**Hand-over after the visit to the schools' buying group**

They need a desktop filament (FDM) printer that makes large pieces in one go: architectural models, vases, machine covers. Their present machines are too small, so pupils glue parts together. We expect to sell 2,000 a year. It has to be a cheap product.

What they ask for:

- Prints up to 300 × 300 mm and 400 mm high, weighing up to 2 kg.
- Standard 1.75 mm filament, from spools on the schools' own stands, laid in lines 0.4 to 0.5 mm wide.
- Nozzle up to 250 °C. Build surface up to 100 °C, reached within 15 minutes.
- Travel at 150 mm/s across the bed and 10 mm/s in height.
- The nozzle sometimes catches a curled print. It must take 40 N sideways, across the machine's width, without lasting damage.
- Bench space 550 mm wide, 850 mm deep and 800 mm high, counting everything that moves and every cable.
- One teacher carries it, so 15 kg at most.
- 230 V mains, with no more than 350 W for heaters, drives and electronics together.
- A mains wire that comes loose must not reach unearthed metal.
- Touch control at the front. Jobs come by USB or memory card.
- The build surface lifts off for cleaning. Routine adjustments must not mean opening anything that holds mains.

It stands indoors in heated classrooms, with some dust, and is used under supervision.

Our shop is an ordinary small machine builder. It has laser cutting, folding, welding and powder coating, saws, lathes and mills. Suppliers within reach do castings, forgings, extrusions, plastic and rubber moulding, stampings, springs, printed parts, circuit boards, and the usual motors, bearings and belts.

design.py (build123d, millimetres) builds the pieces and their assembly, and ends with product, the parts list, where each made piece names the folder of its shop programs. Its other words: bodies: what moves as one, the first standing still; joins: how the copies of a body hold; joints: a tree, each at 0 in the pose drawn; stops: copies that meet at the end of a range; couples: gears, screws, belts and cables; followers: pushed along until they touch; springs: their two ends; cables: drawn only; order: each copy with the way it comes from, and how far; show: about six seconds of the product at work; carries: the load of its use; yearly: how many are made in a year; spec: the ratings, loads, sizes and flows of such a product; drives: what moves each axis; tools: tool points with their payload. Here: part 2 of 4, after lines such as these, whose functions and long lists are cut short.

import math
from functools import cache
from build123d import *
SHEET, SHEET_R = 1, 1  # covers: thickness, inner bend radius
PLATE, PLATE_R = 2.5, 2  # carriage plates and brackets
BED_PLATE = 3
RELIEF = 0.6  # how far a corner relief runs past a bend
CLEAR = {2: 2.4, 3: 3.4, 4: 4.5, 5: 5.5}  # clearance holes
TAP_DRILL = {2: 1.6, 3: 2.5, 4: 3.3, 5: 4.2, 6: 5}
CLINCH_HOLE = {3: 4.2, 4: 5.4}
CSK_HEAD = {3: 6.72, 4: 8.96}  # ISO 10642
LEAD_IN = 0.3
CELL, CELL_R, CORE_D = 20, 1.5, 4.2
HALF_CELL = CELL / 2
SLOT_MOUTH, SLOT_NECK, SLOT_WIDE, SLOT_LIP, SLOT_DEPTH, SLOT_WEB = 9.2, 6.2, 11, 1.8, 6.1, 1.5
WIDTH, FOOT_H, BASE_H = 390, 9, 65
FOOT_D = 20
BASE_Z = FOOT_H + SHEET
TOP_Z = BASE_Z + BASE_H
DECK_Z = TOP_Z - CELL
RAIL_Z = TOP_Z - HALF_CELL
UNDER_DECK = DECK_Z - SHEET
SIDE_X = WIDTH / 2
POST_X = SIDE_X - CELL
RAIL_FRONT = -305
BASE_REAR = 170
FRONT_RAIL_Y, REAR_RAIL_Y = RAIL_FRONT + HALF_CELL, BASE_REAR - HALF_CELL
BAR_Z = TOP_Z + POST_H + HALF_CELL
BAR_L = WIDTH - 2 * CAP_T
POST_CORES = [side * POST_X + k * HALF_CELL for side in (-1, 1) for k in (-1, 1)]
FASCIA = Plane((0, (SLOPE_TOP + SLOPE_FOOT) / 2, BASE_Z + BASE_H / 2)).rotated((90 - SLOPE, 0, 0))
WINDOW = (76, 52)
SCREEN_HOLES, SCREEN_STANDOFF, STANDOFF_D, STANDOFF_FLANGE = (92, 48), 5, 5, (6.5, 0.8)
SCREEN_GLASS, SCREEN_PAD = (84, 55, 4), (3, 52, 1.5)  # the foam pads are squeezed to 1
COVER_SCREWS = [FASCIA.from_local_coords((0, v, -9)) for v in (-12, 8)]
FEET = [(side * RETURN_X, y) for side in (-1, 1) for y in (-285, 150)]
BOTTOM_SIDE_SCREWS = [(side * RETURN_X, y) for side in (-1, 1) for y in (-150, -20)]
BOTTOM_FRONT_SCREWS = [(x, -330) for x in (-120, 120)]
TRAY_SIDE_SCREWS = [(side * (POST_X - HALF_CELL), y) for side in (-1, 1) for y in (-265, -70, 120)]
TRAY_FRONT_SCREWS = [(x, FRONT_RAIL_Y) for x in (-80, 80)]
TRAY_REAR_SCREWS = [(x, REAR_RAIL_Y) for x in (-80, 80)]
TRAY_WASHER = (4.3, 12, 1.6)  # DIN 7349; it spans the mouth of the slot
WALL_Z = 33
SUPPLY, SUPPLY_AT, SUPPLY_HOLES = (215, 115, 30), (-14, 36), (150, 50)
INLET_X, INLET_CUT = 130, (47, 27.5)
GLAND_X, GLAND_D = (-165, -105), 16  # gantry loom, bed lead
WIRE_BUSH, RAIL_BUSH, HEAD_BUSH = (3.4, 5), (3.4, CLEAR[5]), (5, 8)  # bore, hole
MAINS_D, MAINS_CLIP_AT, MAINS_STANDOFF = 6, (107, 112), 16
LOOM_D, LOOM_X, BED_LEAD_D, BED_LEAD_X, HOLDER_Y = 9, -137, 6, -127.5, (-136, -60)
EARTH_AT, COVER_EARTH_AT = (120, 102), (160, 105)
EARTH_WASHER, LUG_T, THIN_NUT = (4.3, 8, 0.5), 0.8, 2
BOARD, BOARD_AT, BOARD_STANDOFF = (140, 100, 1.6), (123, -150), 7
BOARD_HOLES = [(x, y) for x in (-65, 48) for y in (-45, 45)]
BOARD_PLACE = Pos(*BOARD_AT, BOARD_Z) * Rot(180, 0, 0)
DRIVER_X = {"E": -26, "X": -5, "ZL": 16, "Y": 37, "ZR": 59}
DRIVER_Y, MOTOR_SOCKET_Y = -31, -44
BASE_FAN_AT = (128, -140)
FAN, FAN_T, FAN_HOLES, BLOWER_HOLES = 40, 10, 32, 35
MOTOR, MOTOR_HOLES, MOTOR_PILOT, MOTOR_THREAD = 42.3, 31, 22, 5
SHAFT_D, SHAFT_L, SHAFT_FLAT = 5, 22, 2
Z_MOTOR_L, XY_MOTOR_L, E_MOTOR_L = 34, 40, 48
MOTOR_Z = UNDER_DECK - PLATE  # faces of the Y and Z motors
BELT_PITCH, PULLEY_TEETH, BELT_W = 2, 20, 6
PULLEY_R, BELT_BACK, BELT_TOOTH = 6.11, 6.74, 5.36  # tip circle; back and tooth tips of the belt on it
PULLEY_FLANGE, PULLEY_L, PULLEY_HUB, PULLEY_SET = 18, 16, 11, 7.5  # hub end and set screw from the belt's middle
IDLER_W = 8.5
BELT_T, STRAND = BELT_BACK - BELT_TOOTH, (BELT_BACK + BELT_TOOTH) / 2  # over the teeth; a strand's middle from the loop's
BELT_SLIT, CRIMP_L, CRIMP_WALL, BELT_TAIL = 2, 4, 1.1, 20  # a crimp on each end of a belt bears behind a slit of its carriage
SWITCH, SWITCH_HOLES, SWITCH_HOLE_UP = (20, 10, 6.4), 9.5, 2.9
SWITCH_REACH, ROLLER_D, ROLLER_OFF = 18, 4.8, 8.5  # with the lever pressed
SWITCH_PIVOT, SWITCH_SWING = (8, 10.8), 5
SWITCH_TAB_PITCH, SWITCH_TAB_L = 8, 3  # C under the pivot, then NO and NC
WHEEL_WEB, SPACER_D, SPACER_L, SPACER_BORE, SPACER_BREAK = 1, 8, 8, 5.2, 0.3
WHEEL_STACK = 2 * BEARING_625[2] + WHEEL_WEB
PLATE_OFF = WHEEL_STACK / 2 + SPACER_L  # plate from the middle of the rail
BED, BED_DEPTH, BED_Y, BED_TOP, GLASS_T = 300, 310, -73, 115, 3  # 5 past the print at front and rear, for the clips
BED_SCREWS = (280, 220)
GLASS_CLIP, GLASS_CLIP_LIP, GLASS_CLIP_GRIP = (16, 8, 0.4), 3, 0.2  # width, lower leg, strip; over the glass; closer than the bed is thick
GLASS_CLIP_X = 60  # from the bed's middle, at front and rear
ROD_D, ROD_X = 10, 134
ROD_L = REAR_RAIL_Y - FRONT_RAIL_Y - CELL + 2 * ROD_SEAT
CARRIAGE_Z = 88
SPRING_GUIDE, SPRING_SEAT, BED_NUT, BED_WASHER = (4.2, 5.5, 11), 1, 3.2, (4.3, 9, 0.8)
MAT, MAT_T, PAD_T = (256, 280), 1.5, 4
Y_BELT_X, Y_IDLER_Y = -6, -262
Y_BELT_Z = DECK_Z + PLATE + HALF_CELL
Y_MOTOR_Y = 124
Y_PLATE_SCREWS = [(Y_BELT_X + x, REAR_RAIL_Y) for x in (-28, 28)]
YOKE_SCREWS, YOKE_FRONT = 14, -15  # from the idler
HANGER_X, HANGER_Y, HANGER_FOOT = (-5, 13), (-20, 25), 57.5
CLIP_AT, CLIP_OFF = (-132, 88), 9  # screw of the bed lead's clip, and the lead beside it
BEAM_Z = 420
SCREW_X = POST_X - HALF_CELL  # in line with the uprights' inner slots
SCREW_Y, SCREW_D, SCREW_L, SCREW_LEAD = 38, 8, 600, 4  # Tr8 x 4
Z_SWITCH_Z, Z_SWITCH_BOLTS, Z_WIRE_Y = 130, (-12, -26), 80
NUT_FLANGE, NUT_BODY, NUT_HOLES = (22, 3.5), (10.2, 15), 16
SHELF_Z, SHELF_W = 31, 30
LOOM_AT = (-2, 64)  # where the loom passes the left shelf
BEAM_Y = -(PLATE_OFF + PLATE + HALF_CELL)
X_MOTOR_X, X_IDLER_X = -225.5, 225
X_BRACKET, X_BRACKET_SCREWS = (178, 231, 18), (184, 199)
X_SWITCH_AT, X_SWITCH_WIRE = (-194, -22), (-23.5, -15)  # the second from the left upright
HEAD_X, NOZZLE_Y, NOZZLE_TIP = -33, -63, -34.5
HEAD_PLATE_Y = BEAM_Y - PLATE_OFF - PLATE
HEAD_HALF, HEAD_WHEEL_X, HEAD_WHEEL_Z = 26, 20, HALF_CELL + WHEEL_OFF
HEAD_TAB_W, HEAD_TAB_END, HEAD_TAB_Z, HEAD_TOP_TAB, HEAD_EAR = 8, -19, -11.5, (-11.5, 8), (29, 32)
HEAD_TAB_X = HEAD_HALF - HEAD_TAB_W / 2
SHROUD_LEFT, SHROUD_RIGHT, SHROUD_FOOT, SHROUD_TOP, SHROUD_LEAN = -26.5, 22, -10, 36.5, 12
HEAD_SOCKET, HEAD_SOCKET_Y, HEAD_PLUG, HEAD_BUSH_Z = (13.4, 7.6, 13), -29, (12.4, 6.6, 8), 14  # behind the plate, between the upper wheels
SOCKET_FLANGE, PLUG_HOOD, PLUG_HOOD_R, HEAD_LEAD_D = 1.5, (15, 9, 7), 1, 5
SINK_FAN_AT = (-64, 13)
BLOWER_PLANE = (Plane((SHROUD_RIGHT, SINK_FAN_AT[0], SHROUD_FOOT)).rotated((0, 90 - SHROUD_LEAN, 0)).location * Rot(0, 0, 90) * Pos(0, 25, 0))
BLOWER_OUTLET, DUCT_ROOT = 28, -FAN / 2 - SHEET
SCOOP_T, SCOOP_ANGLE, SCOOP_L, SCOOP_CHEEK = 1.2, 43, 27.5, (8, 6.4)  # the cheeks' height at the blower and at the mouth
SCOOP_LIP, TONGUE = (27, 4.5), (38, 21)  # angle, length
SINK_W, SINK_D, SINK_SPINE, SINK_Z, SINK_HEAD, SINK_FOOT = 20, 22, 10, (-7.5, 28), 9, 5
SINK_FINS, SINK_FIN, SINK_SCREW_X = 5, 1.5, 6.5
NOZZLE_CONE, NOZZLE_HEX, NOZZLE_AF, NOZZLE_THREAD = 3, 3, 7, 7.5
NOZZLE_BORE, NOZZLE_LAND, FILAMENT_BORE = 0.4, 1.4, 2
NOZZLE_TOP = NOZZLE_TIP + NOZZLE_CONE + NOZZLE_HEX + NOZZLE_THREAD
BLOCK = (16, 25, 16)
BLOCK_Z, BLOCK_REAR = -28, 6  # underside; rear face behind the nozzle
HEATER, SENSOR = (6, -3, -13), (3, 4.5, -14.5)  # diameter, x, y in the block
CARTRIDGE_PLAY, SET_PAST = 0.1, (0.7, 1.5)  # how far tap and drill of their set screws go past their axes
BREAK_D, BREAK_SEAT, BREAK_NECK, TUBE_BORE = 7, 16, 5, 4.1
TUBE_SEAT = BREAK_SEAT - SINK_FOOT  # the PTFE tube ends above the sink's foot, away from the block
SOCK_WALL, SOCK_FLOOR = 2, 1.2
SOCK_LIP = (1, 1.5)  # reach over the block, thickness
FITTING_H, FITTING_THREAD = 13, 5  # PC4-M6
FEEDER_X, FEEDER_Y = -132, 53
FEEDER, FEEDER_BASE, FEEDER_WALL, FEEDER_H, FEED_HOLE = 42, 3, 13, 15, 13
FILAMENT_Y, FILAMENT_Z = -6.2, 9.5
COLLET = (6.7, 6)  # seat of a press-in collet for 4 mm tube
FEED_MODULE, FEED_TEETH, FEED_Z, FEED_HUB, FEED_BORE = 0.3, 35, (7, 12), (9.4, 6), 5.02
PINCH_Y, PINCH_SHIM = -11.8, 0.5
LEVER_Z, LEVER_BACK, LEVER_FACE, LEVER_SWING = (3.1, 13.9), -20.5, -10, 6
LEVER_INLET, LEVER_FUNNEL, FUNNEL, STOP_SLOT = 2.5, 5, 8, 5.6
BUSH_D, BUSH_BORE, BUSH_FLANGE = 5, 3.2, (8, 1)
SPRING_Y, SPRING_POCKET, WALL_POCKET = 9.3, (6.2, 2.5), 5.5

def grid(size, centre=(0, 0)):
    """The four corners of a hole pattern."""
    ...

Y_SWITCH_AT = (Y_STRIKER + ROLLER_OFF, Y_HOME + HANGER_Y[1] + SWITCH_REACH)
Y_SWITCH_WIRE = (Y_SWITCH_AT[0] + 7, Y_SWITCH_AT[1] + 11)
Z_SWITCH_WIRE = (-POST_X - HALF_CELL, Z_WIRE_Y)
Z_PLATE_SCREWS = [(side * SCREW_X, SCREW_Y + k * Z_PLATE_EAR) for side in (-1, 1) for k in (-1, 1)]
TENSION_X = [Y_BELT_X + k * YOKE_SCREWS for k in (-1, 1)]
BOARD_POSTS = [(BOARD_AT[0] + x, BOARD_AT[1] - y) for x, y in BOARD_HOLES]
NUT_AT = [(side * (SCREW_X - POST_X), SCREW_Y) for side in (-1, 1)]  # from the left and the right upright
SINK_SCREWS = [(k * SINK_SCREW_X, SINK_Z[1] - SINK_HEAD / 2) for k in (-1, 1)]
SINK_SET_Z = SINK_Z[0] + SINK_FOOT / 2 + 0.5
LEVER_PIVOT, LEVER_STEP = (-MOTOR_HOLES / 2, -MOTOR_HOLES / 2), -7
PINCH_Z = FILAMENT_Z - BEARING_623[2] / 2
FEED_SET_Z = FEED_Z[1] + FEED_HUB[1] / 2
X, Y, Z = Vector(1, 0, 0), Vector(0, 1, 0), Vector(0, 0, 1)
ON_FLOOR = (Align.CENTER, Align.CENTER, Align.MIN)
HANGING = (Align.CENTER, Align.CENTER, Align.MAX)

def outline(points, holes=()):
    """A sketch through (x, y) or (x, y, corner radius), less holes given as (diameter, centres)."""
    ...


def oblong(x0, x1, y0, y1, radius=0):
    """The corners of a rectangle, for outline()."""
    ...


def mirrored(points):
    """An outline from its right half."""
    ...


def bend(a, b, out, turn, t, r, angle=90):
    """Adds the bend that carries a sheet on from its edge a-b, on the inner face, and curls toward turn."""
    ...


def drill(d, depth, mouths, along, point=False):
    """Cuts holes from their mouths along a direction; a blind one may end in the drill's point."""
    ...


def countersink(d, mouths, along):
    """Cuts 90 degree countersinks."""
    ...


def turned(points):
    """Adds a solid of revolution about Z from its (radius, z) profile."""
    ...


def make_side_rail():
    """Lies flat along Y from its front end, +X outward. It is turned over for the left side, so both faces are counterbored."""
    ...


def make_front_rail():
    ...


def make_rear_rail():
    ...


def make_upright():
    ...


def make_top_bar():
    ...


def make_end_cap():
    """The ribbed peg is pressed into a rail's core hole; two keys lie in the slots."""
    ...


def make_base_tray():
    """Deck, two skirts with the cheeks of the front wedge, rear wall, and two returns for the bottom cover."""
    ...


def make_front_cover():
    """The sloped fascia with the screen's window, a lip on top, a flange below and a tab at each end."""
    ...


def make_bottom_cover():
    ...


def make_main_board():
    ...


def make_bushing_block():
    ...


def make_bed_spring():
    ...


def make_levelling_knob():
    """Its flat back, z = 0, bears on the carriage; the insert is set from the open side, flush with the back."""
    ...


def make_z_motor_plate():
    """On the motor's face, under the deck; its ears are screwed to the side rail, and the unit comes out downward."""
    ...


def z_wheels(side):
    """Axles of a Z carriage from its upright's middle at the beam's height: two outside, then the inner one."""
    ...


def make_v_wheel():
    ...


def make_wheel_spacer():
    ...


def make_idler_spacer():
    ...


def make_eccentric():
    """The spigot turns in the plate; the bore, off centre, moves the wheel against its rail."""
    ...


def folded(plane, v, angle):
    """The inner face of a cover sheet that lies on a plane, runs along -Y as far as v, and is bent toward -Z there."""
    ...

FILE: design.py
def make_air_scoop():
    """A channel under the blower's two lower screws; its lip sends the air under the sock to the nozzle's tip. The origin is on the blower's outer face."""
    half, (lip_angle, lip), (wide, narrow) = BLOWER_OUTLET / 2 - SHEET_R, SCOOP_LIP, SCOOP_CHEEK
    floor = folded(Plane.XY, DUCT_ROOT, SCOOP_ANGLE)
    first, last, clear = -SCOOP_T, RELIEF - SCOOP_L, -SHEET_R - RELIEF
    cheek = outline([(first, -SHEET_R), (last, -SHEET_R), (last, clear), (-SCOOP_L - 3, clear), (-SCOOP_L - 4.5, -2.5), (-SCOOP_L, -narrow), (2 - wide, -wide), (first, -2.9)])
    with BuildPart() as scoop:
        extrude(outline(mirrored([(half, DUCT_ROOT), (half, -FAN / 2), (FAN / 2, -FAN / 2, 1), (FAN / 2, 6 - FAN / 2, 2)]), [(CLEAR[2], [p for p in grid(BLOWER_HOLES) if p[1] < 0])]), SCOOP_T)
        bend((-half, DUCT_ROOT, 0), (half, DUCT_ROOT, 0), -Y, -Z, SCOOP_T, SHEET_R, SCOOP_ANGLE)
        extrude(floor * outline(oblong(-half, half, -SCOOP_L, 0)), SCOOP_T)
        bend(*[floor.from_local_coords((u, -SCOOP_L)) for u in (-half, half)], -floor.y_dir, -floor.z_dir, SCOOP_T, SHEET_R, lip_angle)
        extrude(folded(floor, -SCOOP_L, lip_angle) * outline(oblong(-half, half, -lip, 0)), SCOOP_T)
        for side in (-1, 1):
            bend(*[floor.from_local_coords((side * half, v)) for v in (first, last)], X * side, -floor.z_dir, SCOOP_T, SHEET_R)
            extrude(floor * (Plane.YZ.offset(side * BLOWER_OUTLET / 2) * cheek), SCOOP_T, dir=X * side)
    return scoop.part


def sink_section():
    """Seen along X; the origin is on the filament's axis."""
    z0, z1 = SINK_Z
    step = (z1 - SINK_HEAD - z0 - SINK_FOOT + SINK_FIN) / (SINK_FINS + 1)
    with BuildSketch() as section:
        add(outline([(-SINK_D / 2, z0, 0.5), (SINK_D / 2, z0, 0.5), (SINK_D / 2, z1 - SINK_HEAD), (HEAD_PLATE_Y - NOZZLE_Y, z1 - SINK_HEAD, 0.5), (HEAD_PLATE_Y - NOZZLE_Y, z1, 0.5), (-SINK_D / 2, z1, 0.5)]))
        with Locations((0, (z0 + SINK_FOOT + z1 - SINK_HEAD) / 2)), GridLocations(SINK_D, step, 2, SINK_FINS + 1):
            SlotOverall(SINK_D - SINK_SPINE, step - SINK_FIN, mode=Mode.SUBTRACT)
    return section.sketch


def make_heat_sink():
    z0, z1 = SINK_Z
    with BuildPart() as sink:
        extrude(Plane.YZ * sink_section(), SINK_W / 2, both=True)
        drill(TUBE_BORE, z1 - z0, [(0, 0, z1)], -Z)
        drill(BREAK_D, BREAK_SEAT, [(0, 0, z0)], Z, point=True)
        countersink(BREAK_D + 2 * LEAD_IN, [(0, 0, z0)], Z)
        drill(TAP_DRILL[6], FITTING_THREAD + 3, [(0, 0, z1)], -Z, point=True)
        drill(6, FITTING_THREAD + 1, [(0, 0, z1)], -Z)
        drill(CLEAR[3], HEAD_PLATE_Y - NOZZLE_Y + SINK_D / 2, [(x, -SINK_D / 2, z) for x, z in SINK_SCREWS], Y)
        drill(3, SINK_W / 2, [(SINK_W / 2, 0, SINK_SET_Z)], -X)
    return sink.part


def break_profile():
    block_top, top = BLOCK_Z + BLOCK[2], SINK_Z[0] + BREAK_SEAT
    return [(2.4, NOZZLE_TOP), (3, NOZZLE_TOP + 0.6), (3, block_top), (BREAK_NECK / 2, block_top), (BREAK_NECK / 2, SINK_Z[0]),
            (BREAK_D / 2 - 0.02, SINK_Z[0]), (BREAK_D / 2 - 0.02, top - 0.4), (BREAK_D / 2 - 0.4, top)]


def make_heat_break():
    """M6 into the block, a neck bored for the bare filament, and a plain shank that is set in the sink with thermal paste. The PTFE tube ends in the shank."""
    top = SINK_Z[0] + BREAK_SEAT
    with BuildPart() as tube:
        turned([(0, NOZZLE_TOP), *break_profile(), (0, top)])
        drill(FILAMENT_BORE, top - NOZZLE_TOP, [(0, 0, top)], -Z)
        drill(TUBE_BORE, TUBE_SEAT, [(0, 0, top)], -Z, point=True)
    return tube.part


def make_heater_block():
    """The origin is on the nozzle's axis, on the underside. Heater and thermistor stand upright, each held by a set screw."""
    w, d, h = BLOCK
    with BuildPart() as block:
        extrude(outline(oblong(-w / 2, w / 2, BLOCK_REAR - d, BLOCK_REAR)), h)
        drill(6, h, [(0, 0, h)], -Z)
        for size, x, y in (HEATER, SENSOR):
            drill(size + CARTRIDGE_PLAY, h, [(x, y, h)], -Z)
            drill(3, y - BLOCK_REAR + d + SET_PAST[0], [(x, BLOCK_REAR - d, h / 2)], Y)
            drill(TAP_DRILL[3], y - BLOCK_REAR + d + SET_PAST[1], [(x, BLOCK_REAR - d, h / 2)], Y, point=True)
    return block.part


def nozzle_profile():
    shoulder = NOZZLE_CONE + NOZZLE_HEX
    top = shoulder + NOZZLE_THREAD
    return [(0.6, 0), (3, NOZZLE_CONE), (3, shoulder), (2.3, shoulder), (2.3, shoulder + 1.5), (3, shoulder + 1.5), (3, top - 0.6), (2.4, top)]


def make_nozzle():
    """M6, hexagon 7, for 1.75 mm filament. The origin is the tip."""
    top = NOZZLE_TOP - NOZZLE_TIP
    with BuildPart() as nozzle:
        turned([(0, 0), *nozzle_profile(), (0, top)])
        with BuildSketch(Plane.XY.offset(NOZZLE_CONE)):
            RegularPolygon(NOZZLE_AF / 2, 6, major_radius=False)
        extrude(amount=NOZZLE_HEX)
        drill(FILAMENT_BORE, top - NOZZLE_LAND, [(0, 0, top)], -Z, point=True)
        drill(NOZZLE_BORE, 2, [(0, 0, 0)], Z)
    return nozzle.part


def make_sock():
    """A silicone cup, stretched over the block; two lips hook over its top and hold when the heat has widened the cup."""
    (w, d, h), (lip, thick) = BLOCK, SOCK_LIP
    with BuildPart() as sock:
        extrude(Plane.XY.offset(-SOCK_FLOOR) * outline(oblong(-w / 2 - SOCK_WALL, w / 2 + SOCK_WALL, BLOCK_REAR - d - SOCK_WALL, BLOCK_REAR + SOCK_WALL, 2), [(9, [(0, 0)])]), h + SOCK_FLOOR + thick)
        chamfer(sock.faces().sort_by(Axis.Z)[0].outer_wire().edges(), 1)
        extrude(outline(oblong(0.1 - w / 2, w / 2 - 0.1, BLOCK_REAR - d + 0.1, BLOCK_REAR - 0.1)), h, mode=Mode.SUBTRACT)
        extrude(outline(oblong(lip - w / 2, w / 2 - lip, BLOCK_REAR - d + 0.1, BLOCK_REAR - 0.1)), h + thick, mode=Mode.SUBTRACT)
    return sock.part


# Feeder

def feeder_section():
    half = FEEDER / 2
    return [(-half, 0), (half, 0), (half, FEEDER_H), (half - FEEDER_WALL, FEEDER_H), (half - FEEDER_WALL, FEEDER_BASE), (-half, FEEDER_BASE)]


def make_feeder_body():
    """An angle on the motor's four screws; its wall has a funnel close behind the wheel, and takes the tube's collet and one end of the spring."""
    half = FEEDER / 2
    with BuildPart() as body:
        extrude(Plane.XZ * outline(feeder_section()), half, both=True)
        drill(FEED_HOLE, FEEDER_BASE, [(0, 0, 0)], Z)
        drill(CLEAR[3], FEEDER_H, [(x, y, 0) for x, y in grid(MOTOR_HOLES)], Z)
        mouth = [(half, FILAMENT_Y, FILAMENT_Z)]
        drill(FILAMENT_BORE, FEEDER_WALL, mouth, -X)
        countersink(FUNNEL, [(half - FEEDER_WALL, FILAMENT_Y, FILAMENT_Z)], X)
        drill(COLLET[0], COLLET[1] + 0.5, mouth, -X, point=True)
        countersink(COLLET[0] + 2 * LEAD_IN, mouth, -X)
        drill(SPRING_POCKET[0], WALL_POCKET, [(half - FEEDER_WALL, SPRING_Y, FILAMENT_Z)], X, point=True)
    return body.part


def lever_outline():
    return outline([(LEVER_BACK, LEVER_BACK, 4.5), (-4, LEVER_BACK, 4), (5.5, -14, 4), (4, -7, 4), (LEVER_FACE, -9, 2.5), (LEVER_FACE, 21, 4), (-15, 34, 2), (-21, 34, 2), (-24, 19, 6), (-24, 11, 6), (LEVER_BACK, 3, 10)])


def stop_slot():
    with BuildSketch() as slot:
        SlotArc(Edge.make_circle(MOTOR_HOLES, Plane((*LEVER_PIVOT, 0)), 90, 90 + LEVER_SWING), STOP_SLOT)
    return slot.sketch


def make_feeder_lever():
    """Pivots on a motor screw; the low arm carries the pinch bearing, and a slot over another screw's head limits the swing."""
    z0, z1 = LEVER_Z
    with BuildPart() as lever:
        extrude(Plane.XY.offset(z0) * lever_outline(), z1 - z0)
        extrude(Plane.XY.offset(PINCH_Z - PINCH_SHIM) * outline(oblong(LEVER_STEP, 10, -25, 0)), z1, mode=Mode.SUBTRACT)
        extrude(stop_slot(), z1, dir=Z, mode=Mode.SUBTRACT)
        drill(BUSH_D, z1, [(*LEVER_PIVOT, 0)], Z)
        countersink(BUSH_D + 2 * LEAD_IN, [(*LEVER_PIVOT, z1)], -Z)
        drill(3, z1, [(0, PINCH_Y, 0)], Z)
        drill(LEVER_INLET, LEVER_STEP - LEVER_BACK, [(LEVER_BACK, FILAMENT_Y, FILAMENT_Z)], X)
        countersink(LEVER_FUNNEL, [(LEVER_BACK, FILAMENT_Y, FILAMENT_Z)], X)
        drill(*SPRING_POCKET, [(LEVER_FACE, SPRING_Y, FILAMENT_Z)], -X, point=True)
    return lever.part


def bush_profile():
    length, (flange, thick) = FEEDER_H - FEEDER_BASE, BUSH_FLANGE
    return [(BUSH_D / 2 - 0.3, 0), (BUSH_D / 2 - 0.02, 0.3), (BUSH_D / 2 - 0.02, length - thick), (flange / 2, length - thick), (flange / 2, length)]


def make_lever_bush():
    length = FEEDER_H - FEEDER_BASE
    with BuildPart() as bush:
        turned([(0, 0), *bush_profile(), (0, length)])
        drill(BUSH_BORE, length, [(0, 0, 0)], Z)
    return bush.part


def make_feed_wheel():
    """Fine straight teeth bite the filament; a set screw in the hub bears on the shaft's flat."""
    z0, z1 = FEED_Z
    pitch_r, flank = FEED_MODULE * FEED_TEETH / 2, math.tan(math.radians(20))
    tooth = [(pitch_r + up * FEED_MODULE, way * FEED_MODULE * (math.pi / 4 - up * flank) / pitch_r) for way, up in ((-1, -1.25), (-1, 1), (1, 1), (1, -1.25))]
    with BuildPart() as wheel:
        with BuildSketch(Plane.XY.offset(z0)):
            Polygon(*[(r * math.cos(a + k * math.tau / FEED_TEETH), r * math.sin(a + k * math.tau / FEED_TEETH)) for k in range(FEED_TEETH) for r, a in tooth], align=None)
        extrude(amount=z1 - z0)
        with Locations((0, 0, z1)):
            Cylinder(FEED_HUB[0] / 2, FEED_HUB[1], align=ON_FLOOR)
        drill(FEED_BORE, z1 + FEED_HUB[1], [(0, 0, 0)], Z)
        countersink(FEED_BORE + 2 * LEAD_IN, [(0, 0, z0)], Z)
        drill(3, FEED_HUB[0] / 2, [(FEED_HUB[0] / 2, 0, FEED_SET_Z)], -X)
    return wheel.part


# Bought parts

HEADS = {"cap": {2: (3.8, 2, 1.5), 3: (5.5, 3, 2.5), 4: (7, 4, 3), 5: (8.5, 5, 4)},  # ISO 4762: across, high, key
         "button": {3: (5.7, 1.65, 2), 4: (7.6, 2.2, 2.5), 5: (9.5, 2.75, 3)},  # ISO 7380
         "countersunk": {3: (CSK_HEAD[3], 1.86, 2), 4: (CSK_HEAD[4], 2.48, 2.5)},  # ISO 10642
         "low": {5: (9, 1.5, 3)},
         "set": {3: (3, 0, 1.5)}}  # ISO 4026


def hexagon(across_flats, z0, z1, mode=Mode.ADD):
    with BuildSketch(Plane.XY.offset(z0)) as sketch:
        RegularPolygon(across_flats / 2, 6, major_radius=False)
    extrude(sketch.sketch, z1 - z0, mode=mode)


def make_screw(style, d, length):
    across, high, key = HEADS[style][d]
    shank = [(0, -length), (0.38 * d, -length), (d / 2, 0.12 * d - length)]
    head = {"countersunk": [(d / 2, -high), (across / 2, 0), (0, 0)], "set": [(d / 2, 0), (0, 0)],
            "button": [(d / 2, 0), (across / 2, 0), (across / 2, 0.15 * high), (0.45 * across, 0.4 * high), (0.2 * across + 0.2, high), (0, high)]}.get(
        style, [(d / 2, 0), (across / 2, 0), (across / 2, 0.9 * high), (0.45 * across, high), (0, high)])
    top = head[-1][1]
    with BuildPart() as screw:
        turned(shank + head)
        hexagon(key, top - 0.55 * (high or d), top, Mode.SUBTRACT)
    return screw.part


def make_nut(d, across_flats, high, collar=0):
    with BuildPart() as nut:
        hexagon(across_flats, 0, high)
        if collar:
            Cylinder(0.46 * across_flats, high + collar, align=ON_FLOOR)
        drill(d, high + collar, [(0, 0, 0)], Z)
    return nut.part


def make_ring(bore, outside, high, z0=0):
    """Washers, shims, bearing rings, inserts and bushings."""
    with BuildPart() as ring:
        turned(oblong(bore / 2, outside / 2, z0, z0 + high))
    return ring.part


def make_standoff(length):
    """M3, for stud welding; its flange stands on z = 0."""
    flange, thick = STANDOFF_FLANGE
    with BuildPart() as standoff:
        turned([(0, 0), (flange / 2, 0), (flange / 2, thick), (STANDOFF_D / 2, thick), (STANDOFF_D / 2, length), (1.5, length), (1.5, thick), (0, thick)])
    return standoff.part


def make_spring_guide():
    """A flanged sleeve: the spring stands on it, and it ends the bed's give."""
    bore, outside, high = (size / k for size, k in zip(SPRING_GUIDE, (2, 2, 1)))
    with BuildPart() as guide:
        turned([(bore, 0), (4.5, 0), (4.5, SPRING_SEAT), (outside, SPRING_SEAT), (outside, high), (bore, high)])
    return guide.part


def make_clinch_nut(d):
    across, high = {3: (6.3, 1.5), 4: (7.9, 2)}[d]
    with BuildPart() as nut:
        turned([(d / 2, -0.9), (CLINCH_HOLE[d] / 2, -0.9), (CLINCH_HOLE[d] / 2, 0), (across / 2, 0), (across / 2, high), (d / 2, high)])
    return nut.part


def make_stud():
    with BuildPart() as stud:
        Cylinder(2, 12, align=ON_FLOOR)
    return stud.part


def make_earth_lug():
    with BuildPart() as lug:
        extrude(outline(mirrored([(4, -4, 3), (4, 4, 3), (2, 8), (2, 14)]), [(4.3, [(0, 0)])]), LUG_T)
        with Locations((0, 11, 0)):
            Box(4, 6, 3.6, align=ON_FLOOR)
    return lug.part


def make_t_nut():
    """M4, for the 6 mm slot; a sprung ball keeps it where it is set. z = 0 is the rail's face and X runs along the slot."""
    with BuildPart() as nut:
        extrude(Plane.YZ * outline(mirrored([(3.2, -5.1), (4.8, -3.4), (4.8, -SLOT_LIP), (2.9, -SLOT_LIP), (2.9, -1)])), 5, both=True)
        drill(4, 6, [(0, 0, 0)], -Z)
        with Locations((3.6, 0, 1.2 - SLOT_DEPTH)):
            Sphere(1.2)
    return nut.part


def make_foot():
    with BuildPart() as foot:
        turned([(2.1, 0), (FOOT_D / 2, 0), (FOOT_D / 2 - 1.5, -FOOT_H), (4.5, -FOOT_H), (4.5, -4), (2.1, -4)])
    return foot.part


def make_motor(length):
    """NEMA 17 case: two end bells and the wound stator. The face is z = 0; the socket is on the +Y side."""
    def square(corner):
        return outline(mirrored([(MOTOR / 2 - corner, -MOTOR / 2), (MOTOR / 2, corner - MOTOR / 2), (MOTOR / 2, MOTOR / 2 - corner), (MOTOR / 2 - corner, MOTOR / 2)]))
    with BuildPart() as motor:
        extrude(square(6), -length)
        extrude(square(4), -8)
        extrude(Plane.XY.offset(-length) * square(4), 10)
        Cylinder(MOTOR_PILOT / 2, 2, align=ON_FLOOR)
        with Locations((0, MOTOR / 2, 5 - length)):
            Box(16, 12, 7)
        with Locations((0, MOTOR / 2 + 4, 5 - length)):
            Box(14, 6, 4.6, mode=Mode.SUBTRACT)
        drill(3, MOTOR_THREAD + 0.5, [(x, y, 0) for x, y in grid(MOTOR_HOLES)], -Z)
        drill(SHAFT_D + 0.1, 4, [(0, 0, 2)], -Z)
        drill(16.1, length - 2, [(0, 0, -1)], -Z)
        drill(22.3, length - 14, [(0, 0, -7)], -Z)
        with Locations((0, 0, -length / 2)), PolarLocations(14.5, 8, 22.5):  # between the eight poles
            Box(5, 3, length - 18, mode=Mode.SUBTRACT)
    return motor.part


def rotor_profile(length):
    """Inside the case: two 625 bearings and the two halves of the toothed rotor."""
    front = [(2.5, -1.1), (8, -1.1), (8, -6.1), (2.5, -6.1), (2.5, -9), (11, -9), (11, 1 - length / 2), (8, 1 - length / 2)]
    return [*front, *[(r, -length - z) for r, z in reversed(front)], (0, 1.1 - length)]


def make_rotor(length):
    """With a 5 mm shaft and its flat."""
    with BuildPart() as rotor:
        turned([(0, SHAFT_L), (2.2, SHAFT_L), (2.5, SHAFT_L - 0.3), *rotor_profile(length)])
        with Locations((SHAFT_FLAT + 1, 0, 4)):
            Box(2, SHAFT_D, SHAFT_L, align=ON_FLOOR, mode=Mode.SUBTRACT)
    return rotor.part


def make_motor_plug():
    """JST PH, six ways; the origin is on the socket's floor."""
    with BuildPart() as plug:
        Box(14.05, 8, 4.65, align=(Align.CENTER, Align.MIN, Align.CENTER))
    return plug.part


def make_pulley():
    """GT2, 20 teeth; z = 0 is the middle of the belt, and the hub is below."""
    top = PULLEY_L - PULLEY_HUB
    with BuildPart() as pulley:
        turned([(SHAFT_D / 2, -PULLEY_HUB), (8, -PULLEY_HUB), (8, -4.6), (PULLEY_FLANGE / 2, -4.6), (PULLEY_FLANGE / 2, -3.6), (PULLEY_R, -3.6),
                (PULLEY_R, 3.6), (PULLEY_FLANGE / 2, 3.6), (PULLEY_FLANGE / 2, top), (SHAFT_D / 2, top)])
        with PolarLocations(PULLEY_R - 0.2, PULLEY_TEETH):
            Cylinder(0.56, 7.2, mode=Mode.SUBTRACT)
        drill(3, 8, [(8, 0, -PULLEY_SET)], -X)
    return pulley.part


def make_idler():
    """The flanged outer part of a 20 tooth GT2 idler. Its teeth are left out."""
    side = [(PULLEY_R, 3.3), (PULLEY_FLANGE / 2, 3.3), (PULLEY_FLANGE / 2, IDLER_W / 2 - 0.2), (4.8, IDLER_W / 2 - 0.2), (4.8, 3), (4.05, 3)]
    with BuildPart() as idler:
        turned(side + [(r, -z) for r, z in reversed(side)])
    return idler.part


def make_belt(span):
    """GT2-6 round a pulley at the origin and an idler at x = span. The teeth on the two wheels are left out."""
    tooth = ((-0.6, PULLEY_R), (-0.3, BELT_TOOTH), (0.3, BELT_TOOTH), (0.6, PULLEY_R))
    teeth = [(k * BELT_PITCH + dx, r) for k in range(2, int(span / BELT_PITCH) - 1) for dx, r in tooth]

    def loop(r, row):
        strands = [Edge.make_line((a[0], side * a[1]), (b[0], side * b[1])) for side in (-1, 1) for a, b in zip(row, row[1:])]
        return Wire(strands + [Edge.make_three_point_arc((x, -r), (x + way * r, 0), (x, r)) for x, way in ((0, -1), (span, 1))])
    band = Face(loop(BELT_BACK, [(0, BELT_BACK), (span, BELT_BACK)]), [loop(PULLEY_R, [(0, PULLEY_R), *teeth, (span, PULLEY_R)])])
    return Solid.extrude(band.translate(-Z * BELT_W / 2), Z * BELT_W)


def make_belt_end():
    """Where the X belt leaves the beam's slot and turns down through a tab. The origin is on the slit's outer edge; the teeth are left out."""
    strand, tip = -BELT_BACK - HEAD_TAB_Z, -PLATE - CRIMP_L - 0.5
    with BuildPart() as end:
        extrude(Plane.XZ * outline([(0, tip), (0, 0), (3, 0), (BELT_TAIL, strand - BELT_T), (BELT_TAIL, strand), (3, BELT_T), (-BELT_T, BELT_T, BELT_T), (-BELT_T, tip)]), BELT_W / 2, both=True)
    return end.part


def make_crimp():
    """A flat sleeve on a belt that runs along Z; z = 0 bears on the carriage."""
    with BuildPart() as crimp:
        with BuildSketch():
            RectangleRounded(BELT_T + 2 * CRIMP_WALL, BELT_W + 2 * CRIMP_WALL, CRIMP_WALL)
            Rectangle(BELT_T, BELT_W, mode=Mode.SUBTRACT)
        extrude(amount=CRIMP_L)
    return crimp.part


def make_glass_clip():
    """Spring strip over the edge of glass and plate. The origin is on the glass's upper edge, and X points inward."""
    (width, leg, t), low = GLASS_CLIP, -GLASS_T - BED_PLATE
    with BuildPart() as clip:
        extrude(Plane.XZ * outline([(GLASS_CLIP_LIP, 0), (GLASS_CLIP_LIP, t), (-t, t, t), (-t, low - 1 - t, t), (leg - 2, low + GLASS_CLIP_GRIP - t), (leg, low - 1 - t),
                                    (leg, low - 1), (leg - 2, low + GLASS_CLIP_GRIP), (0, low - 1), (0, 0)]), width / 2, both=True)
    return clip.part


def make_head_socket():
    """Eight ways, 3 mm pitch, snap-in; the panel's face is z = 0, and a rib keys the plug."""
    w, d, h = HEAD_SOCKET
    with BuildPart() as socket:
        Box(w + 2, d + 2, SOCKET_FLANGE, align=ON_FLOOR)
        Box(w, d, h, align=HANGING)
        for side in (-1, 1):
            extrude(Plane.XZ * outline([(side * w / 2, -SHEET), (side * (w / 2 + 0.5), -SHEET), (side * w / 2, -5)]), 2, both=True)
        extrude(Plane.XY.offset(SOCKET_FLANGE) * plug_section(0), -HEAD_PLUG[2], mode=Mode.SUBTRACT)
    return socket.part


def plug_section(grip):
    w, d = HEAD_PLUG[0] / 2 + grip, HEAD_PLUG[1] / 2 + grip
    return outline(mirrored([(w, -d), (w, d), (1, d), (1, d - 1)]))


def make_head_plug():
    """A right-angle plug: its hood clamps the lead's sleeve and lets it out to the rear. The origin is at the socket's mouth."""
    with BuildPart() as plug:
        Box(*PLUG_HOOD, align=ON_FLOOR)
        fillet(plug.edges().filter_by(Axis.Z), PLUG_HOOD_R)
        extrude(plug_section(0.025), -HEAD_PLUG[2])
    return plug.part


def make_rod():
    with BuildPart() as rod:
        Cylinder(ROD_D / 2, ROD_L, align=ON_FLOOR)
        chamfer(rod.edges().filter_by(GeomType.CIRCLE), 0.4)
        drill(4, 12, [(0, 0, 0)], Z)
        drill(4, 12, [(0, 0, ROD_L)], -Z)
    return rod.part


def make_lead_screw():
    """It is the shaft of its motor's rotor. Its thread is drawn plain."""
    r = SCREW_D / 2
    with BuildPart() as screw:
        turned([(0, SCREW_L), (r - 0.8, SCREW_L), (r, SCREW_L - 0.8), (r, 2.5), (2.5, 2.5), *rotor_profile(Z_MOTOR_L)])
    return screw.part


def make_lead_nut():
    (flange, thick), (body, length) = NUT_FLANGE, NUT_BODY
    with BuildPart() as nut:
        turned([(SCREW_D / 2 + 0.05, thick - length), (body / 2, thick - length), (body / 2, 0), (flange / 2, 0), (flange / 2, thick), (SCREW_D / 2 + 0.05, thick)])
        with PolarLocations(NUT_HOLES / 2, 4):
            Cylinder(CLEAR[3] / 2, thick, align=ON_FLOOR, mode=Mode.SUBTRACT)
    return nut.part


def make_switch():
    """KW12; the origin is on the terminal side, and Y points to the lever."""
    length, high, thick = SWITCH
    with BuildPart() as switch:
        extrude(outline(oblong(-length / 2, length / 2, 0, high, 0.8), [(2.3, [(k * SWITCH_HOLES / 2, SWITCH_HOLE_UP) for k in (-1, 1)])]), thick / 2, both=True)
        with Locations((2, high + 0.7)):
            Box(2, 2, 3)
        with Locations((0, -SWITCH_TAB_L / 2)), GridLocations(SWITCH_TAB_PITCH, 0, 3, 1):
            Box(0.6, SWITCH_TAB_L, 3)
    return switch.part


def make_switch_lever():
    """The roller lever, pressed; the origin is its pivot."""
    x, y = -ROLLER_OFF - SWITCH_PIVOT[0], SWITCH_REACH - ROLLER_D / 2 - SWITCH_PIVOT[1]
    with BuildPart() as lever:
        Cylinder(SWITCH_PIVOT[1] - SWITCH[1], 4)
        extrude(outline([(0, 0), (0, 0.5), (x, y - 1), (x, y - 1.5)]), 2, both=True)
        with Locations((x, y)):
            Cylinder(ROLLER_D / 2, 3.2)
    return lever.part

def make_fan(blower=False):
    """40 x 10 frame; z = 0 is the side that the motor is on. A blower takes air in at the top and blows toward -Y."""
    with BuildPart() as fan:
        extrude(outline(oblong(-FAN / 2, FAN / 2, -FAN / 2, FAN / 2, 2.5), [(CLEAR[2], grid(BLOWER_HOLES)) if blower else (CLEAR[3], grid(FAN_HOLES))]), FAN_T)
        if blower:
            drill(36, FAN_T - 2, [(0, 0, 1)], Z)
            drill(27, 1, [(0, 0, FAN_T)], -Z)
            extrude(Plane.XY.offset(1) * outline(oblong(-BLOWER_OUTLET / 2, BLOWER_OUTLET / 2, -FAN / 2, 0)), FAN_T - 2, mode=Mode.SUBTRACT)
        else:
            drill(38, FAN_T, [(0, 0, 0)], Z)
            Cylinder(10, 1.5, align=ON_FLOOR)
            with PolarLocations(14.5, 4, 45):
                Box(11, 2, 1.5, align=ON_FLOOR)
        Cylinder(3, 7, align=ON_FLOOR)
    return fan.part


def make_impeller(blower=False):
    with BuildPart() as impeller:
        turned([(3.05, 2), (9.5, 2), (9.5, 8.5), (0, 8.5), (0, 7.05), (3.05, 7.05)])
        if blower:
            turned(oblong(9, 16.5, 2, 2.8))
            with Locations((0, 0, 2)), PolarLocations(14.3, 17):
                Box(4, 0.6, 6.3, align=ON_FLOOR)
        else:
            with Locations((0, 0, 5.3)), PolarLocations(13, 7):
                Box(9.5, 8, 0.7, rotation=(40, 0, 0))
    return impeller.part


def make_supply():
    """Enclosed supply, 215 x 115 x 30, standing on its fixing face; the terminals are at the +X end."""
    length, width, high = SUPPLY
    with BuildPart() as supply:
        Box(length, width, high, align=ON_FLOOR)
        with Locations((length / 2, 0, 8)):
            Box(36, width - 3, high, align=ON_FLOOR, mode=Mode.SUBTRACT)
        with Locations((length / 2 - 10, 0, 8)):
            Box(14, 88, 8, align=ON_FLOOR)
            with GridLocations(0, 9.5, 1, 10):
                Box(14, 1.2, 13, align=ON_FLOOR)
        with Locations((20, 0, high)):
            for radius in (12, 18, 24):
                add(make_ring(2 * radius, 2 * radius + 8, 2, -2), mode=Mode.SUBTRACT)
        with Locations((-65, 0, high)), GridLocations(7, 44, 8, 2):
            Box(3, 34, 2, mode=Mode.SUBTRACT)
        drill(4, 5, [(x, y, 0) for x, y in grid(SUPPLY_HOLES)], Z)
    return supply.part


def make_driver():
    """A4988 module, 20.3 x 15.2, on its two pin rows, with trimmer and heat sink."""
    with BuildPart() as driver:
        with GridLocations(0, 12.7, 1, 2):
            Box(20.3, 2.5, 11, align=ON_FLOOR)
        with Locations((0, 0, 11)):
            Box(20.3, 15.2, 1.6, align=ON_FLOOR)
        with Locations((-7.5, 2, 12.6)):
            Cylinder(1.5, 1.2, align=ON_FLOOR)
        with Locations((0, 0, 12.6)):
            Box(5, 5, 1, align=ON_FLOOR)
        with Locations((0, 0, 13.6)):
            Box(9, 9, 1.5, align=ON_FLOOR)
            with GridLocations(2.05, 0, 5, 1):
                Box(0.8, 9, 7, align=ON_FLOOR)
    return driver.part


def make_inlet():
    """Snap-in IEC C14 with fuse drawer and rocker; the panel's face is z = 0."""
    w, h = INLET_CUT
    with BuildPart() as inlet:
        Box(w + 3.5, h + 3.5, 2.5, align=ON_FLOOR)
        Box(w, h, 22, align=HANGING)
        for side in (-1, 1):
            extrude(Plane.YZ * outline([(side * h / 2, -SHEET), (side * (h / 2 + 0.6), -SHEET), (side * h / 2, -6)]), 5, both=True)
            with Locations((0, side * (h / 2 - 1.9), -1)):
                Box(14, 1.4, 18, align=HANGING, mode=Mode.SUBTRACT)
        extrude(Plane.XY.offset(2.5) * outline(mirrored([(8, -12), (8, 12)])).moved(Pos(-13, 0)), -15, mode=Mode.SUBTRACT)
        with Locations((-15, -7, -12.5), (-15, 7, -12.5), (-11, 0, -12.5)):
            Box(4, 2, 12, align=ON_FLOOR)
        with Locations((1.5, 0, 2.5)):
            Box(7, 22, 0.8, align=ON_FLOOR)
        extrude(Plane.YZ.offset(10) * outline([(-9, 2.5), (9, 2.5), (9, 6.5), (0, 4), (-9, 3.2)]), 11)
        with Locations((0, 0, -22)), GridLocations(14, 0, 3, 1):
            Box(4.8, 0.8, 7, align=HANGING)
    return inlet.part


def make_screen():
    """3.5 inch touchscreen on its own board; the glass's face is z = 0."""
    depth = SCREEN_GLASS[2]
    with BuildPart() as screen:
        Box(*SCREEN_GLASS, align=HANGING)
        extrude(Plane.XY.offset(-depth) * outline(oblong(-50, 50, -28, 28, 2), [(3.2, grid(SCREEN_HOLES))]), -1.6)
        with Locations((0, 0, -depth - 1.6)):
            Box(14, 14, 1.4, align=HANGING)
            with Locations((30, -8)):
                Box(12, 6, 7, align=HANGING)
    return screen.part


def make_gland():
    with BuildPart() as gland:
        turned([(5, -8), (8, -8), (8, 0), (7.6, 0), (7.6, 5.5), (10.6, 5.5), (10.6, 19), (10, 20), (7.6, 25), (5, 25)])
        hexagon(19, 0, 3.5)
        drill(10, 4, [(0, 0, 0)], Z)
    return gland.part


def make_grommet(bore, hole, wall):
    """The head lies on z = 0; the barb snaps out behind the wall."""
    head, barb = hole / 10, hole / 14
    with BuildPart() as grommet:
        turned([(bore / 2, 1), (hole / 2 + head, 1), (hole / 2 + head + 0.4, 0), (hole / 2, 0), (hole / 2, -wall), (hole / 2 + barb, -wall), (hole / 2 - 0.2, -wall - 1.2), (bore / 2, -wall - 1.2)])
    return grommet.part


def make_clip():
    """P-clip for a 6 mm lead; its foot lies on z = 0 and the lead runs along Y."""
    with BuildPart() as clip:
        extrude(outline(oblong(-4, CLIP_OFF, -4.5, 4.5), [(CLEAR[3], [(0, 0)])]), 2)
        with Locations(Pos(CLIP_OFF, 0, 4.2) * Rot(90, 0, 0)):
            Cylinder(4.2, 9)
            Cylinder(3.1, 9, mode=Mode.SUBTRACT)
    return clip.part


def make_cable_holder(d):
    """Self-adhesive; it hangs from z = 0, and the cable runs along Y."""
    drop = UNDER_DECK - WALL_Z
    with BuildPart() as holder:
        Box(12, 12, 1.5, align=HANGING)
        Box(3, 6, drop, align=HANGING)
        with Locations(Pos(0, 0, -drop) * Rot(90, 0, 0)):
            Cylinder(d / 2 + 1.3, 6)
            Cylinder(d / 2 + 0.1, 6, mode=Mode.SUBTRACT)
    return holder.part


def make_fitting():
    """PC4-M6 push fitting for 4 mm tube."""
    with BuildPart() as fitting:
        turned([(0, -FITTING_THREAD), (3, -FITTING_THREAD), (3, 0), (4.9, 0), (4.9, 10), (3, 10), (3, 12), (4.5, 12), (4.5, FITTING_H), (0, FITTING_H)])
        hexagon(10, 0, 6)
        drill(TUBE_BORE, FITTING_H + FITTING_THREAD, [(0, 0, FITTING_H)], -Z)
    return fitting.part


def make_collet():
    """Press-in collet for 4 mm tube, with its release ring."""
    d, length = COLLET
    with BuildPart() as collet:
        turned([(TUBE_BORE / 2, -length), (d / 2 - 0.3, -length), (d / 2 + 0.04, 0.5 - length), (d / 2 + 0.04, 0), (2.7, 0), (2.7, 0.8), (3.2, 0.8), (3.2, 1.6), (TUBE_BORE / 2, 1.6)])
    return collet.part


def make_cartridge(d):
    with BuildPart() as cartridge:
        Cylinder(d / 2, 15, align=ON_FLOOR)
    return cartridge.part


def make_slab(size, thick, radius):
    """Glass, heater mat and foam pads."""
    with BuildPart() as slab:
        with BuildSketch():
            RectangleRounded(*size, radius)
        extrude(amount=thick)
    return slab.part


def make_insulation():
    """Foil-faced pad, notched where the heater's lead leaves."""
    w, d = MAT
    with BuildPart() as pad:
        extrude(outline([(-w / 2, -d / 2, 3), (w / 2, -d / 2, 3), (w / 2, d / 2, 3), (18 - w / 2, d / 2), (18 - w / 2, 30), (-w / 2, 30)]), PAD_T)
    return pad.part


# Where things stand

def facing(way, points, across=None):
    """A place at each point, with its Z along way."""
    return [Plane(point, x_dir=across, z_dir=way).location for point in points]


def level(z, points, dx=0, dy=0):
    return [(x + dx, y + dy, z) for x, y in points]


def on(places, points, turn=Location()):
    """Each point of a pattern, on each of the places."""
    return [place * Pos(*point) * turn for place in places for point in points]


FLIP, OUTWARD = Rot(180, 0, 0), Rot(0, 90, 0)
SIDES = (-1, 1)
POSTS = [Pos(side * POST_X, 0, BEAM_Z) for side in SIDES]
HEAD = Pos(HEAD_X, 0, BEAM_Z)
HOTEND = HEAD * Pos(0, NOZZLE_Y, 0)
CARTRIDGES = HOTEND * Pos(0, CARTRIDGE_PLAY / 2, BLOCK_Z)
BLOWER = HEAD * BLOWER_PLANE
CARRIAGE = Pos(0, BED_Y, CARRIAGE_Z)
FEED = Pos(FEEDER_X, FEEDER_Y, BEAM_Z + SHELF_Z)
Y_MOTOR = Pos(Y_BELT_X, Y_MOTOR_Y, MOTOR_Z) * Rot(0, 0, -90)
X_MOTOR, = facing(-Y, [(X_MOTOR_X, -PLATE_OFF, BEAM_Z)], -Z)
Z_PLATES = [Pos(side * SCREW_X, SCREW_Y, MOTOR_Z) for side in SIDES]
Z_MOTORS = [plate * Rot(0, 0, 90 * side) for plate, side in zip(Z_PLATES, SIDES)]
LEAD_NUTS = [post * Pos(*nut, SHELF_Z) for post, nut in zip(POSTS, NUT_AT)]
E_MOTOR = FEED * Pos(0, 0, -PLATE)
PLUGS = [motor * Pos(0, MOTOR / 2 + 1, 5 - length) for motor, length in
         ((Y_MOTOR, XY_MOTOR_L), (X_MOTOR, XY_MOTOR_L), (Z_MOTORS[0], Z_MOTOR_L), (Z_MOTORS[1], Z_MOTOR_L), (E_MOTOR, E_MOTOR_L))]
PULLEYS = [Y_MOTOR * Pos(0, 0, Y_BELT_Z - MOTOR_Z), X_MOTOR * Pos(0, 0, -BEAM_Y - PLATE_OFF) * FLIP]
IDLERS = [Pos(Y_BELT_X, Y_IDLER_Y, Y_BELT_Z), *facing(-Y, [(X_IDLER_X, BEAM_Y, BEAM_Z)])]
BELT_ENDS = [HEAD * Pos(side * (HEAD_TAB_X + BELT_SLIT / 2), BEAM_Y, HEAD_TAB_Z) * Rot(0, 0, 90 - 90 * side) for side in SIDES]
CRIMPS = ([facing(Y * way, [(Y_BELT_X + STRAND, BED_Y + y + way * PLATE, Y_BELT_Z)], X)[0] for way, y in zip((1, -1), HANGER_Y)]
          + on(BELT_ENDS, [(-BELT_T / 2, 0, -PLATE)], FLIP))
GLASS_CLIPS = [Pos(side * GLASS_CLIP_X, BED_Y + way * BED_DEPTH / 2, BED_TOP) * Rot(0, 0, -90 * way) for way in SIDES for side in SIDES]  # two in front, two behind
SOCKET_AT = HEAD * Pos(0, HEAD_SOCKET_Y, SHROUD_TOP)
MAINS_CLIP = Pos(*MAINS_CLIP_AT, UNDER_DECK - MAINS_STANDOFF) * FLIP
# Axles 1 to 3 on the left upright, 4 to 6 on the right, 7 to 9 on the beam; each third one is on an eccentric.
AXLES = (facing(-Y, [(side * POST_X + x, 0, BEAM_Z + z) for side in SIDES for x, z in z_wheels(side)], Z)
         + facing(-Y, [(HEAD_X + x, BEAM_Y, BEAM_Z + z) for x, z in ((-HEAD_WHEEL_X, HEAD_WHEEL_Z), (HEAD_WHEEL_X, HEAD_WHEEL_Z), (0, -HEAD_WHEEL_Z))], X))
BEARING_SEATS = on(AXLES, [(0, 0, WHEEL_WEB / 2), (0, 0, -WHEEL_STACK / 2)])
OUTER_FACE = PLATE_OFF + PLATE
SWITCHES = [*facing(-Z, [(*Y_SWITCH_AT, DECK_Z + SWITCH[2] / 2)], X),
            *facing(-Y, [(X_SWITCH_AT[0], -OUTER_FACE - SWITCH[2] / 2, BEAM_Z + X_SWITCH_AT[1])], -Z),
            *facing(Y, [(-POST_X, HALF_CELL + PLATE + SWITCH[2] / 2, Z_SWITCH_Z)], -X)]
SWITCH_LEVERS = on(SWITCHES, [SWITCH_PIVOT])
FANS = [*facing(-Z, [(*BASE_FAN_AT, BASE_Z + FAN_T)], X), *facing(-X, [(HEAD_X + SHROUD_LEFT + SHEET + FAN_T, SINK_FAN_AT[0], BEAM_Z + SINK_FAN_AT[1])], Y)]
FEED_SHAFT = FEED * Rot(0, 0, 90)
KNOBS = on([CARRIAGE], grid(BED_SCREWS), FLIP)
SPRING_SEATS = on([CARRIAGE], level(BED_PLATE + SPRING_SEAT, grid(BED_SCREWS)))
TRAY_NUTS = facing(-Z, level(DECK_Z, TRAY_SIDE_SCREWS), Y) + facing(-Z, level(DECK_Z, TRAY_FRONT_SCREWS + TRAY_REAR_SCREWS), X)
BRACKET_NUTS = (facing(-Z, level(DECK_Z, Y_PLATE_SCREWS), X)
                + facing(-Z, level(DECK_Z, Z_PLATE_SCREWS), Y)
                + facing(-Y, [(x, BEAM_Y - HALF_CELL, BEAM_Z) for x in X_BRACKET_SCREWS], X)
                + facing(Y, [(-POST_X - HALF_CELL, HALF_CELL, Z_SWITCH_Z + z) for z in Z_SWITCH_BOLTS], Z))
GLANDS = [*facing(Y, [(x, BASE_REAR, WALL_Z) for x in GLAND_X], X), POSTS[0] * Pos(*LOOM_AT, SHELF_Z)]
EARTHS = [Pos(*EARTH_AT, UNDER_DECK) * FLIP, Pos(*COVER_EARTH_AT, BASE_Z)]
# On the tray's stud the lug from the inlet has a nut of its own, under those to the supply and to the bottom cover; the fourth is on that cover.
OVER_LUG = EARTH_WASHER[2] + LUG_T
LUGS = [EARTHS[stud] * Pos(0, 0, z) * Rot(0, 0, turn) for stud, z, turn in
        ((0, EARTH_WASHER[2], 180), (0, OVER_LUG + THIN_NUT, 0), (0, OVER_LUG + THIN_NUT + LUG_T, -90), (1, EARTH_WASHER[2], 0))]
SCREEN = FASCIA.location * Pos(0, 0, SCREEN_GLASS[2] - SCREEN_STANDOFF - SHEET)
TENSIONERS = facing(Y, [(x, Y_IDLER_Y + YOKE_FRONT + PLATE, RAIL_Z) for x in TENSION_X], Z)
TENSION_NUTS = facing(Y, [(x, FRONT_RAIL_Y + HALF_CELL, RAIL_Z) for x in TENSION_X], X)
COVER_HOLES = [place for side in SIDES for place in facing(X * side, [(side * SIDE_X, p.Y, p.Z) for p in COVER_SCREWS])]
SUNK = HALF_CELL - SLOT_DEPTH  # the floor of a slot from the rail's middle

if __name__ == "__main__":
    side_rail, upright, end_cap, bushing_block = make_side_rail(), make_upright(), make_end_cap(), make_bushing_block()
    z_motor_plate, bed_spring, levelling_knob = make_z_motor_plate(), make_bed_spring(), make_levelling_knob()
    v_wheel, wheel_spacer, idler_spacer, eccentric = make_v_wheel(), make_wheel_spacer(), make_idler_spacer(), make_eccentric()
    screw, ring, nut, clinch_nut, standoff, motor, rotor = map(cache, (make_screw, make_ring, make_nut, make_clinch_nut, make_standoff, make_motor, make_rotor))
    t_nut, foot, plug, pulley, idler, rod = make_t_nut(), make_foot(), make_motor_plug(), make_pulley(), make_idler(), make_rod()
    lead_screw, lead_nut, switch, fan, impeller = make_lead_screw(), make_lead_nut(), make_switch(), make_fan(), make_impeller()
    gland, grommet, earth_lug, switch_lever, driver = make_gland(), cache(make_grommet), make_earth_lug(), make_switch_lever(), make_driver()
    spring_guide, screen_pad, stud = make_spring_guide(), make_slab(SCREEN_PAD[:2], SCREEN_PAD[2], 0.5), make_stud()
    belt_end, crimp, glass_clip, clip = make_belt_end(), make_crimp(), make_glass_clip(), make_clip()
    assembly = Compound(children=[
        # Frame
        *[Pos(side * POST_X, RAIL_FRONT, RAIL_Z) * Rot(0, 90 - 90 * side, 0) * side_rail for side in SIDES],  # Side rail
        Pos(0, FRONT_RAIL_Y, RAIL_Z) * make_front_rail(),  # Front rail-1
        Pos(0, REAR_RAIL_Y, RAIL_Z) * make_rear_rail(),  # Rear rail-1
        *[Pos(side * POST_X, 0, TOP_Z) * upright for side in SIDES],  # Upright
        Pos(0, 0, BAR_Z) * make_top_bar(),  # Top bar-1
        *[facing(X * -side, [(side * BAR_L / 2, y, z)], Y)[0] * end_cap for y, z in ((REAR_RAIL_Y, RAIL_Z), (0, BAR_Z)) for side in SIDES],  # End cap
        *[facing(X * side, [(side * (SIDE_X - SLOT_DEPTH), FRONT_RAIL_Y, RAIL_Z)])[0] * screw("cap", 5, 45) for side in SIDES],  # Front rail screw
        *[at * screw("cap", 5, 25) for at in facing(Y, [(x, REAR_RAIL_Y + SUNK, RAIL_Z) for x in POST_CORES]) + facing(Z, [(x, 0, BAR_Z + SUNK) for x in POST_CORES])],  # Frame screw
        *[at * screw("cap", 5, 25) for at in facing(-Z, [(x, 0, RAIL_Z - SUNK) for x in POST_CORES])],  # Upright screw
        *[at * t_nut for at in TRAY_NUTS + BRACKET_NUTS + TENSION_NUTS],  # T-nut
        *[at * Pos(0, 0, SHEET) * ring(*TRAY_WASHER) for at in TRAY_NUTS],  # Tray washer
        *[at * Pos(0, 0, SHEET + TRAY_WASHER[2]) * screw("button", 4, 8) for at in TRAY_NUTS],  # Tray screw
        *[at * Pos(0, 0, PLATE + SHEET * (k < 6)) * screw("button", 4, 8) for k, at in enumerate(BRACKET_NUTS)],  # Bracket screw
        # Base
        make_base_tray(),  # Base tray-1
        make_front_cover(),  # Front cover-1
        Pos(0, 0, FOOT_H) * make_bottom_cover(),  # Bottom cover-1
        *[at * clinch_nut(3) for at in facing(Z, level(BASE_Z + SHEET, BOTTOM_SIDE_SCREWS + BOTTOM_FRONT_SCREWS)) + on(COVER_HOLES, [(0, 0, -2 * SHEET)], FLIP)],  # Clinch nut
        *[at * screw("button", 3, 6) for at in facing(-Z, level(FOOT_H, BOTTOM_SIDE_SCREWS + BOTTOM_FRONT_SCREWS)) + COVER_HOLES],  # Cover screw
        *[Pos(x, y, BASE_Z + SHEET) * clinch_nut(4) for x, y in FEET],  # Foot nut
        *[Pos(x, y, FOOT_H) * foot for x, y in FEET],  # Foot
        *[at * screw("button", 4, 10) for at in facing(-Z, level(FOOT_H - 4, FEET))],  # Foot screw
        SCREEN * make_screen(),  # Touchscreen-1
        *[at * screen_pad for at in on([FASCIA.location], [(side * (WINDOW[0] + SCREEN_GLASS[0]) / 4, 0, -SHEET) for side in SIDES], FLIP)],  # Screen pad
        *[at * standoff(SCREEN_STANDOFF) for at in on([FASCIA.location], level(-SHEET, grid(SCREEN_HOLES)), FLIP)],  # Screen standoff
        BOARD_PLACE * make_main_board(),  # Main board-1
        *[BOARD_PLACE * Pos(x, DRIVER_Y, BOARD[2]) * driver for x in DRIVER_X.values()],  # Stepper driver
        *[at * standoff(BOARD_STANDOFF) for at in facing(-Z, level(UNDER_DECK, BOARD_POSTS))],  # Board standoff
        *[at * screw("button", 3, 6) for at in on([BOARD_PLACE], level(BOARD[2], BOARD_HOLES))],  # Board screw
        *[at * screw("button", 3, 5) for at in on([FASCIA.location], level(-SHEET - SCREEN_STANDOFF - 1.6, grid(SCREEN_HOLES)), FLIP)],  # Screen screw
        Pos(*SUPPLY_AT, UNDER_DECK) * FLIP * make_supply(),  # Power supply-1
        *[Pos(x, y, DECK_Z) * screw("button", 4, 5) for x, y in grid(SUPPLY_HOLES, SUPPLY_AT)],  # Supply screw
        facing(Y, [(INLET_X, BASE_REAR, WALL_Z)], X)[0] * make_inlet(),  # Mains inlet-1
        MAINS_CLIP * Pos(0, 0, -MAINS_STANDOFF) * standoff(MAINS_STANDOFF),  # Mains standoff-1
        MAINS_CLIP * clip,  # Mains clip-1
        MAINS_CLIP * Pos(0, 0, 2) * screw("button", 3, 8),  # Mains clip screw-1
        *[at * Pos(0, 0, -SHEET) * stud for at in EARTHS],  # Earth stud
        *[at * ring(*EARTH_WASHER) for at in EARTHS],  # Earth washer
        *[at * earth_lug for at in LUGS],  # Earth lug
        LUGS[0] * Pos(0, 0, LUG_T) * nut(4, 7, THIN_NUT),  # Inlet earth nut-1
        *[at * Pos(0, 0, LUG_T) * nut(4, 7, 3.2, 1.8) for at in LUGS[2:]],  # Earth nut
        *[at * gland for at in GLANDS],  # Cable gland
        *[at * Pos(0, 0, -wall) * FLIP * nut(GLAND_D, 20, 5) for at, wall in zip(GLANDS, (SHEET, SHEET, PLATE))],  # Gland nut
        Pos(*Z_SWITCH_WIRE, UNDER_DECK) * FLIP * grommet(*RAIL_BUSH, SHEET + CELL - SLOT_DEPTH),  # Rail bush-1
        Pos(LOOM_X, HOLDER_Y[0], UNDER_DECK) * make_cable_holder(LOOM_D),  # Loom clip-1
        Pos(BED_LEAD_X, HOLDER_Y[1], UNDER_DECK) * make_cable_holder(BED_LEAD_D),  # Bed lead clip-1
        Pos(*Y_SWITCH_WIRE, DECK_Z) * grommet(*WIRE_BUSH, SHEET + PLATE),  # Deck bush-1
        *[POSTS[0] * facing(Y * side, [(X_SWITCH_WIRE[0], side * OUTER_FACE, X_SWITCH_WIRE[1])])[0] * grommet(*WIRE_BUSH, PLATE) for side in SIDES],  # Plate bush
        HEAD * facing(Y, [(0, HEAD_PLATE_Y + PLATE, HEAD_BUSH_Z)])[0] * grommet(*HEAD_BUSH, PLATE),  # Head bush-1
        *[at * fan for at in FANS],  # Fan
        *[at * impeller for at in FANS],  # Fan impeller
        *[at * screw("button", 3, 14) for at in on(FANS, level(FAN_T + SHEET, grid(FAN_HOLES)))],  # Fan screw
        *[at * nut(3, 5.5, 2.4) for at in on(FANS, grid(FAN_HOLES), FLIP)],  # Fan nut
        # Motors, belts and switches: Y first, then X
        *[at * motor(XY_MOTOR_L) for at in (Y_MOTOR, X_MOTOR)],  # Belt motor
        *[at * rotor(XY_MOTOR_L) for at in (Y_MOTOR, X_MOTOR)],  # Belt motor rotor
        *[at * plug for at in PLUGS],  # Motor plug
        *[at * screw("button", 3, 8) for at in on([Y_MOTOR], level(PLATE + SHEET, grid(MOTOR_HOLES)))],  # Y motor screw
        *[at * screw("button", 3, 6) for at in on([X_MOTOR], level(PLATE, grid(MOTOR_HOLES)))],  # X motor screw
        *[at * pulley for at in PULLEYS],  # Pulley
        *[at * screw("set", 3, 6) for at in on(PULLEYS, [(SHAFT_FLAT + 6, 0, -PULLEY_SET)], OUTWARD)],  # Pulley set screw
        *[at * idler for at in IDLERS],  # Idler
        *[at * ring(5, 8, IDLER_W, -IDLER_W / 2) for at in IDLERS],  # Idler hub
        *[at * idler_spacer for at in (IDLERS[0] * Pos(0, 0, -HALF_CELL), IDLERS[1] * Pos(0, 0, IDLER_W / 2))],  # Idler spacer
        IDLERS[0] * Pos(0, 0, IDLER_W / 2) * screw("button", 5, 25),  # Y idler screw-1
        IDLERS[1] * Pos(0, 0, HALF_CELL + PLATE) * screw("button", 5, 25),  # X idler screw-1
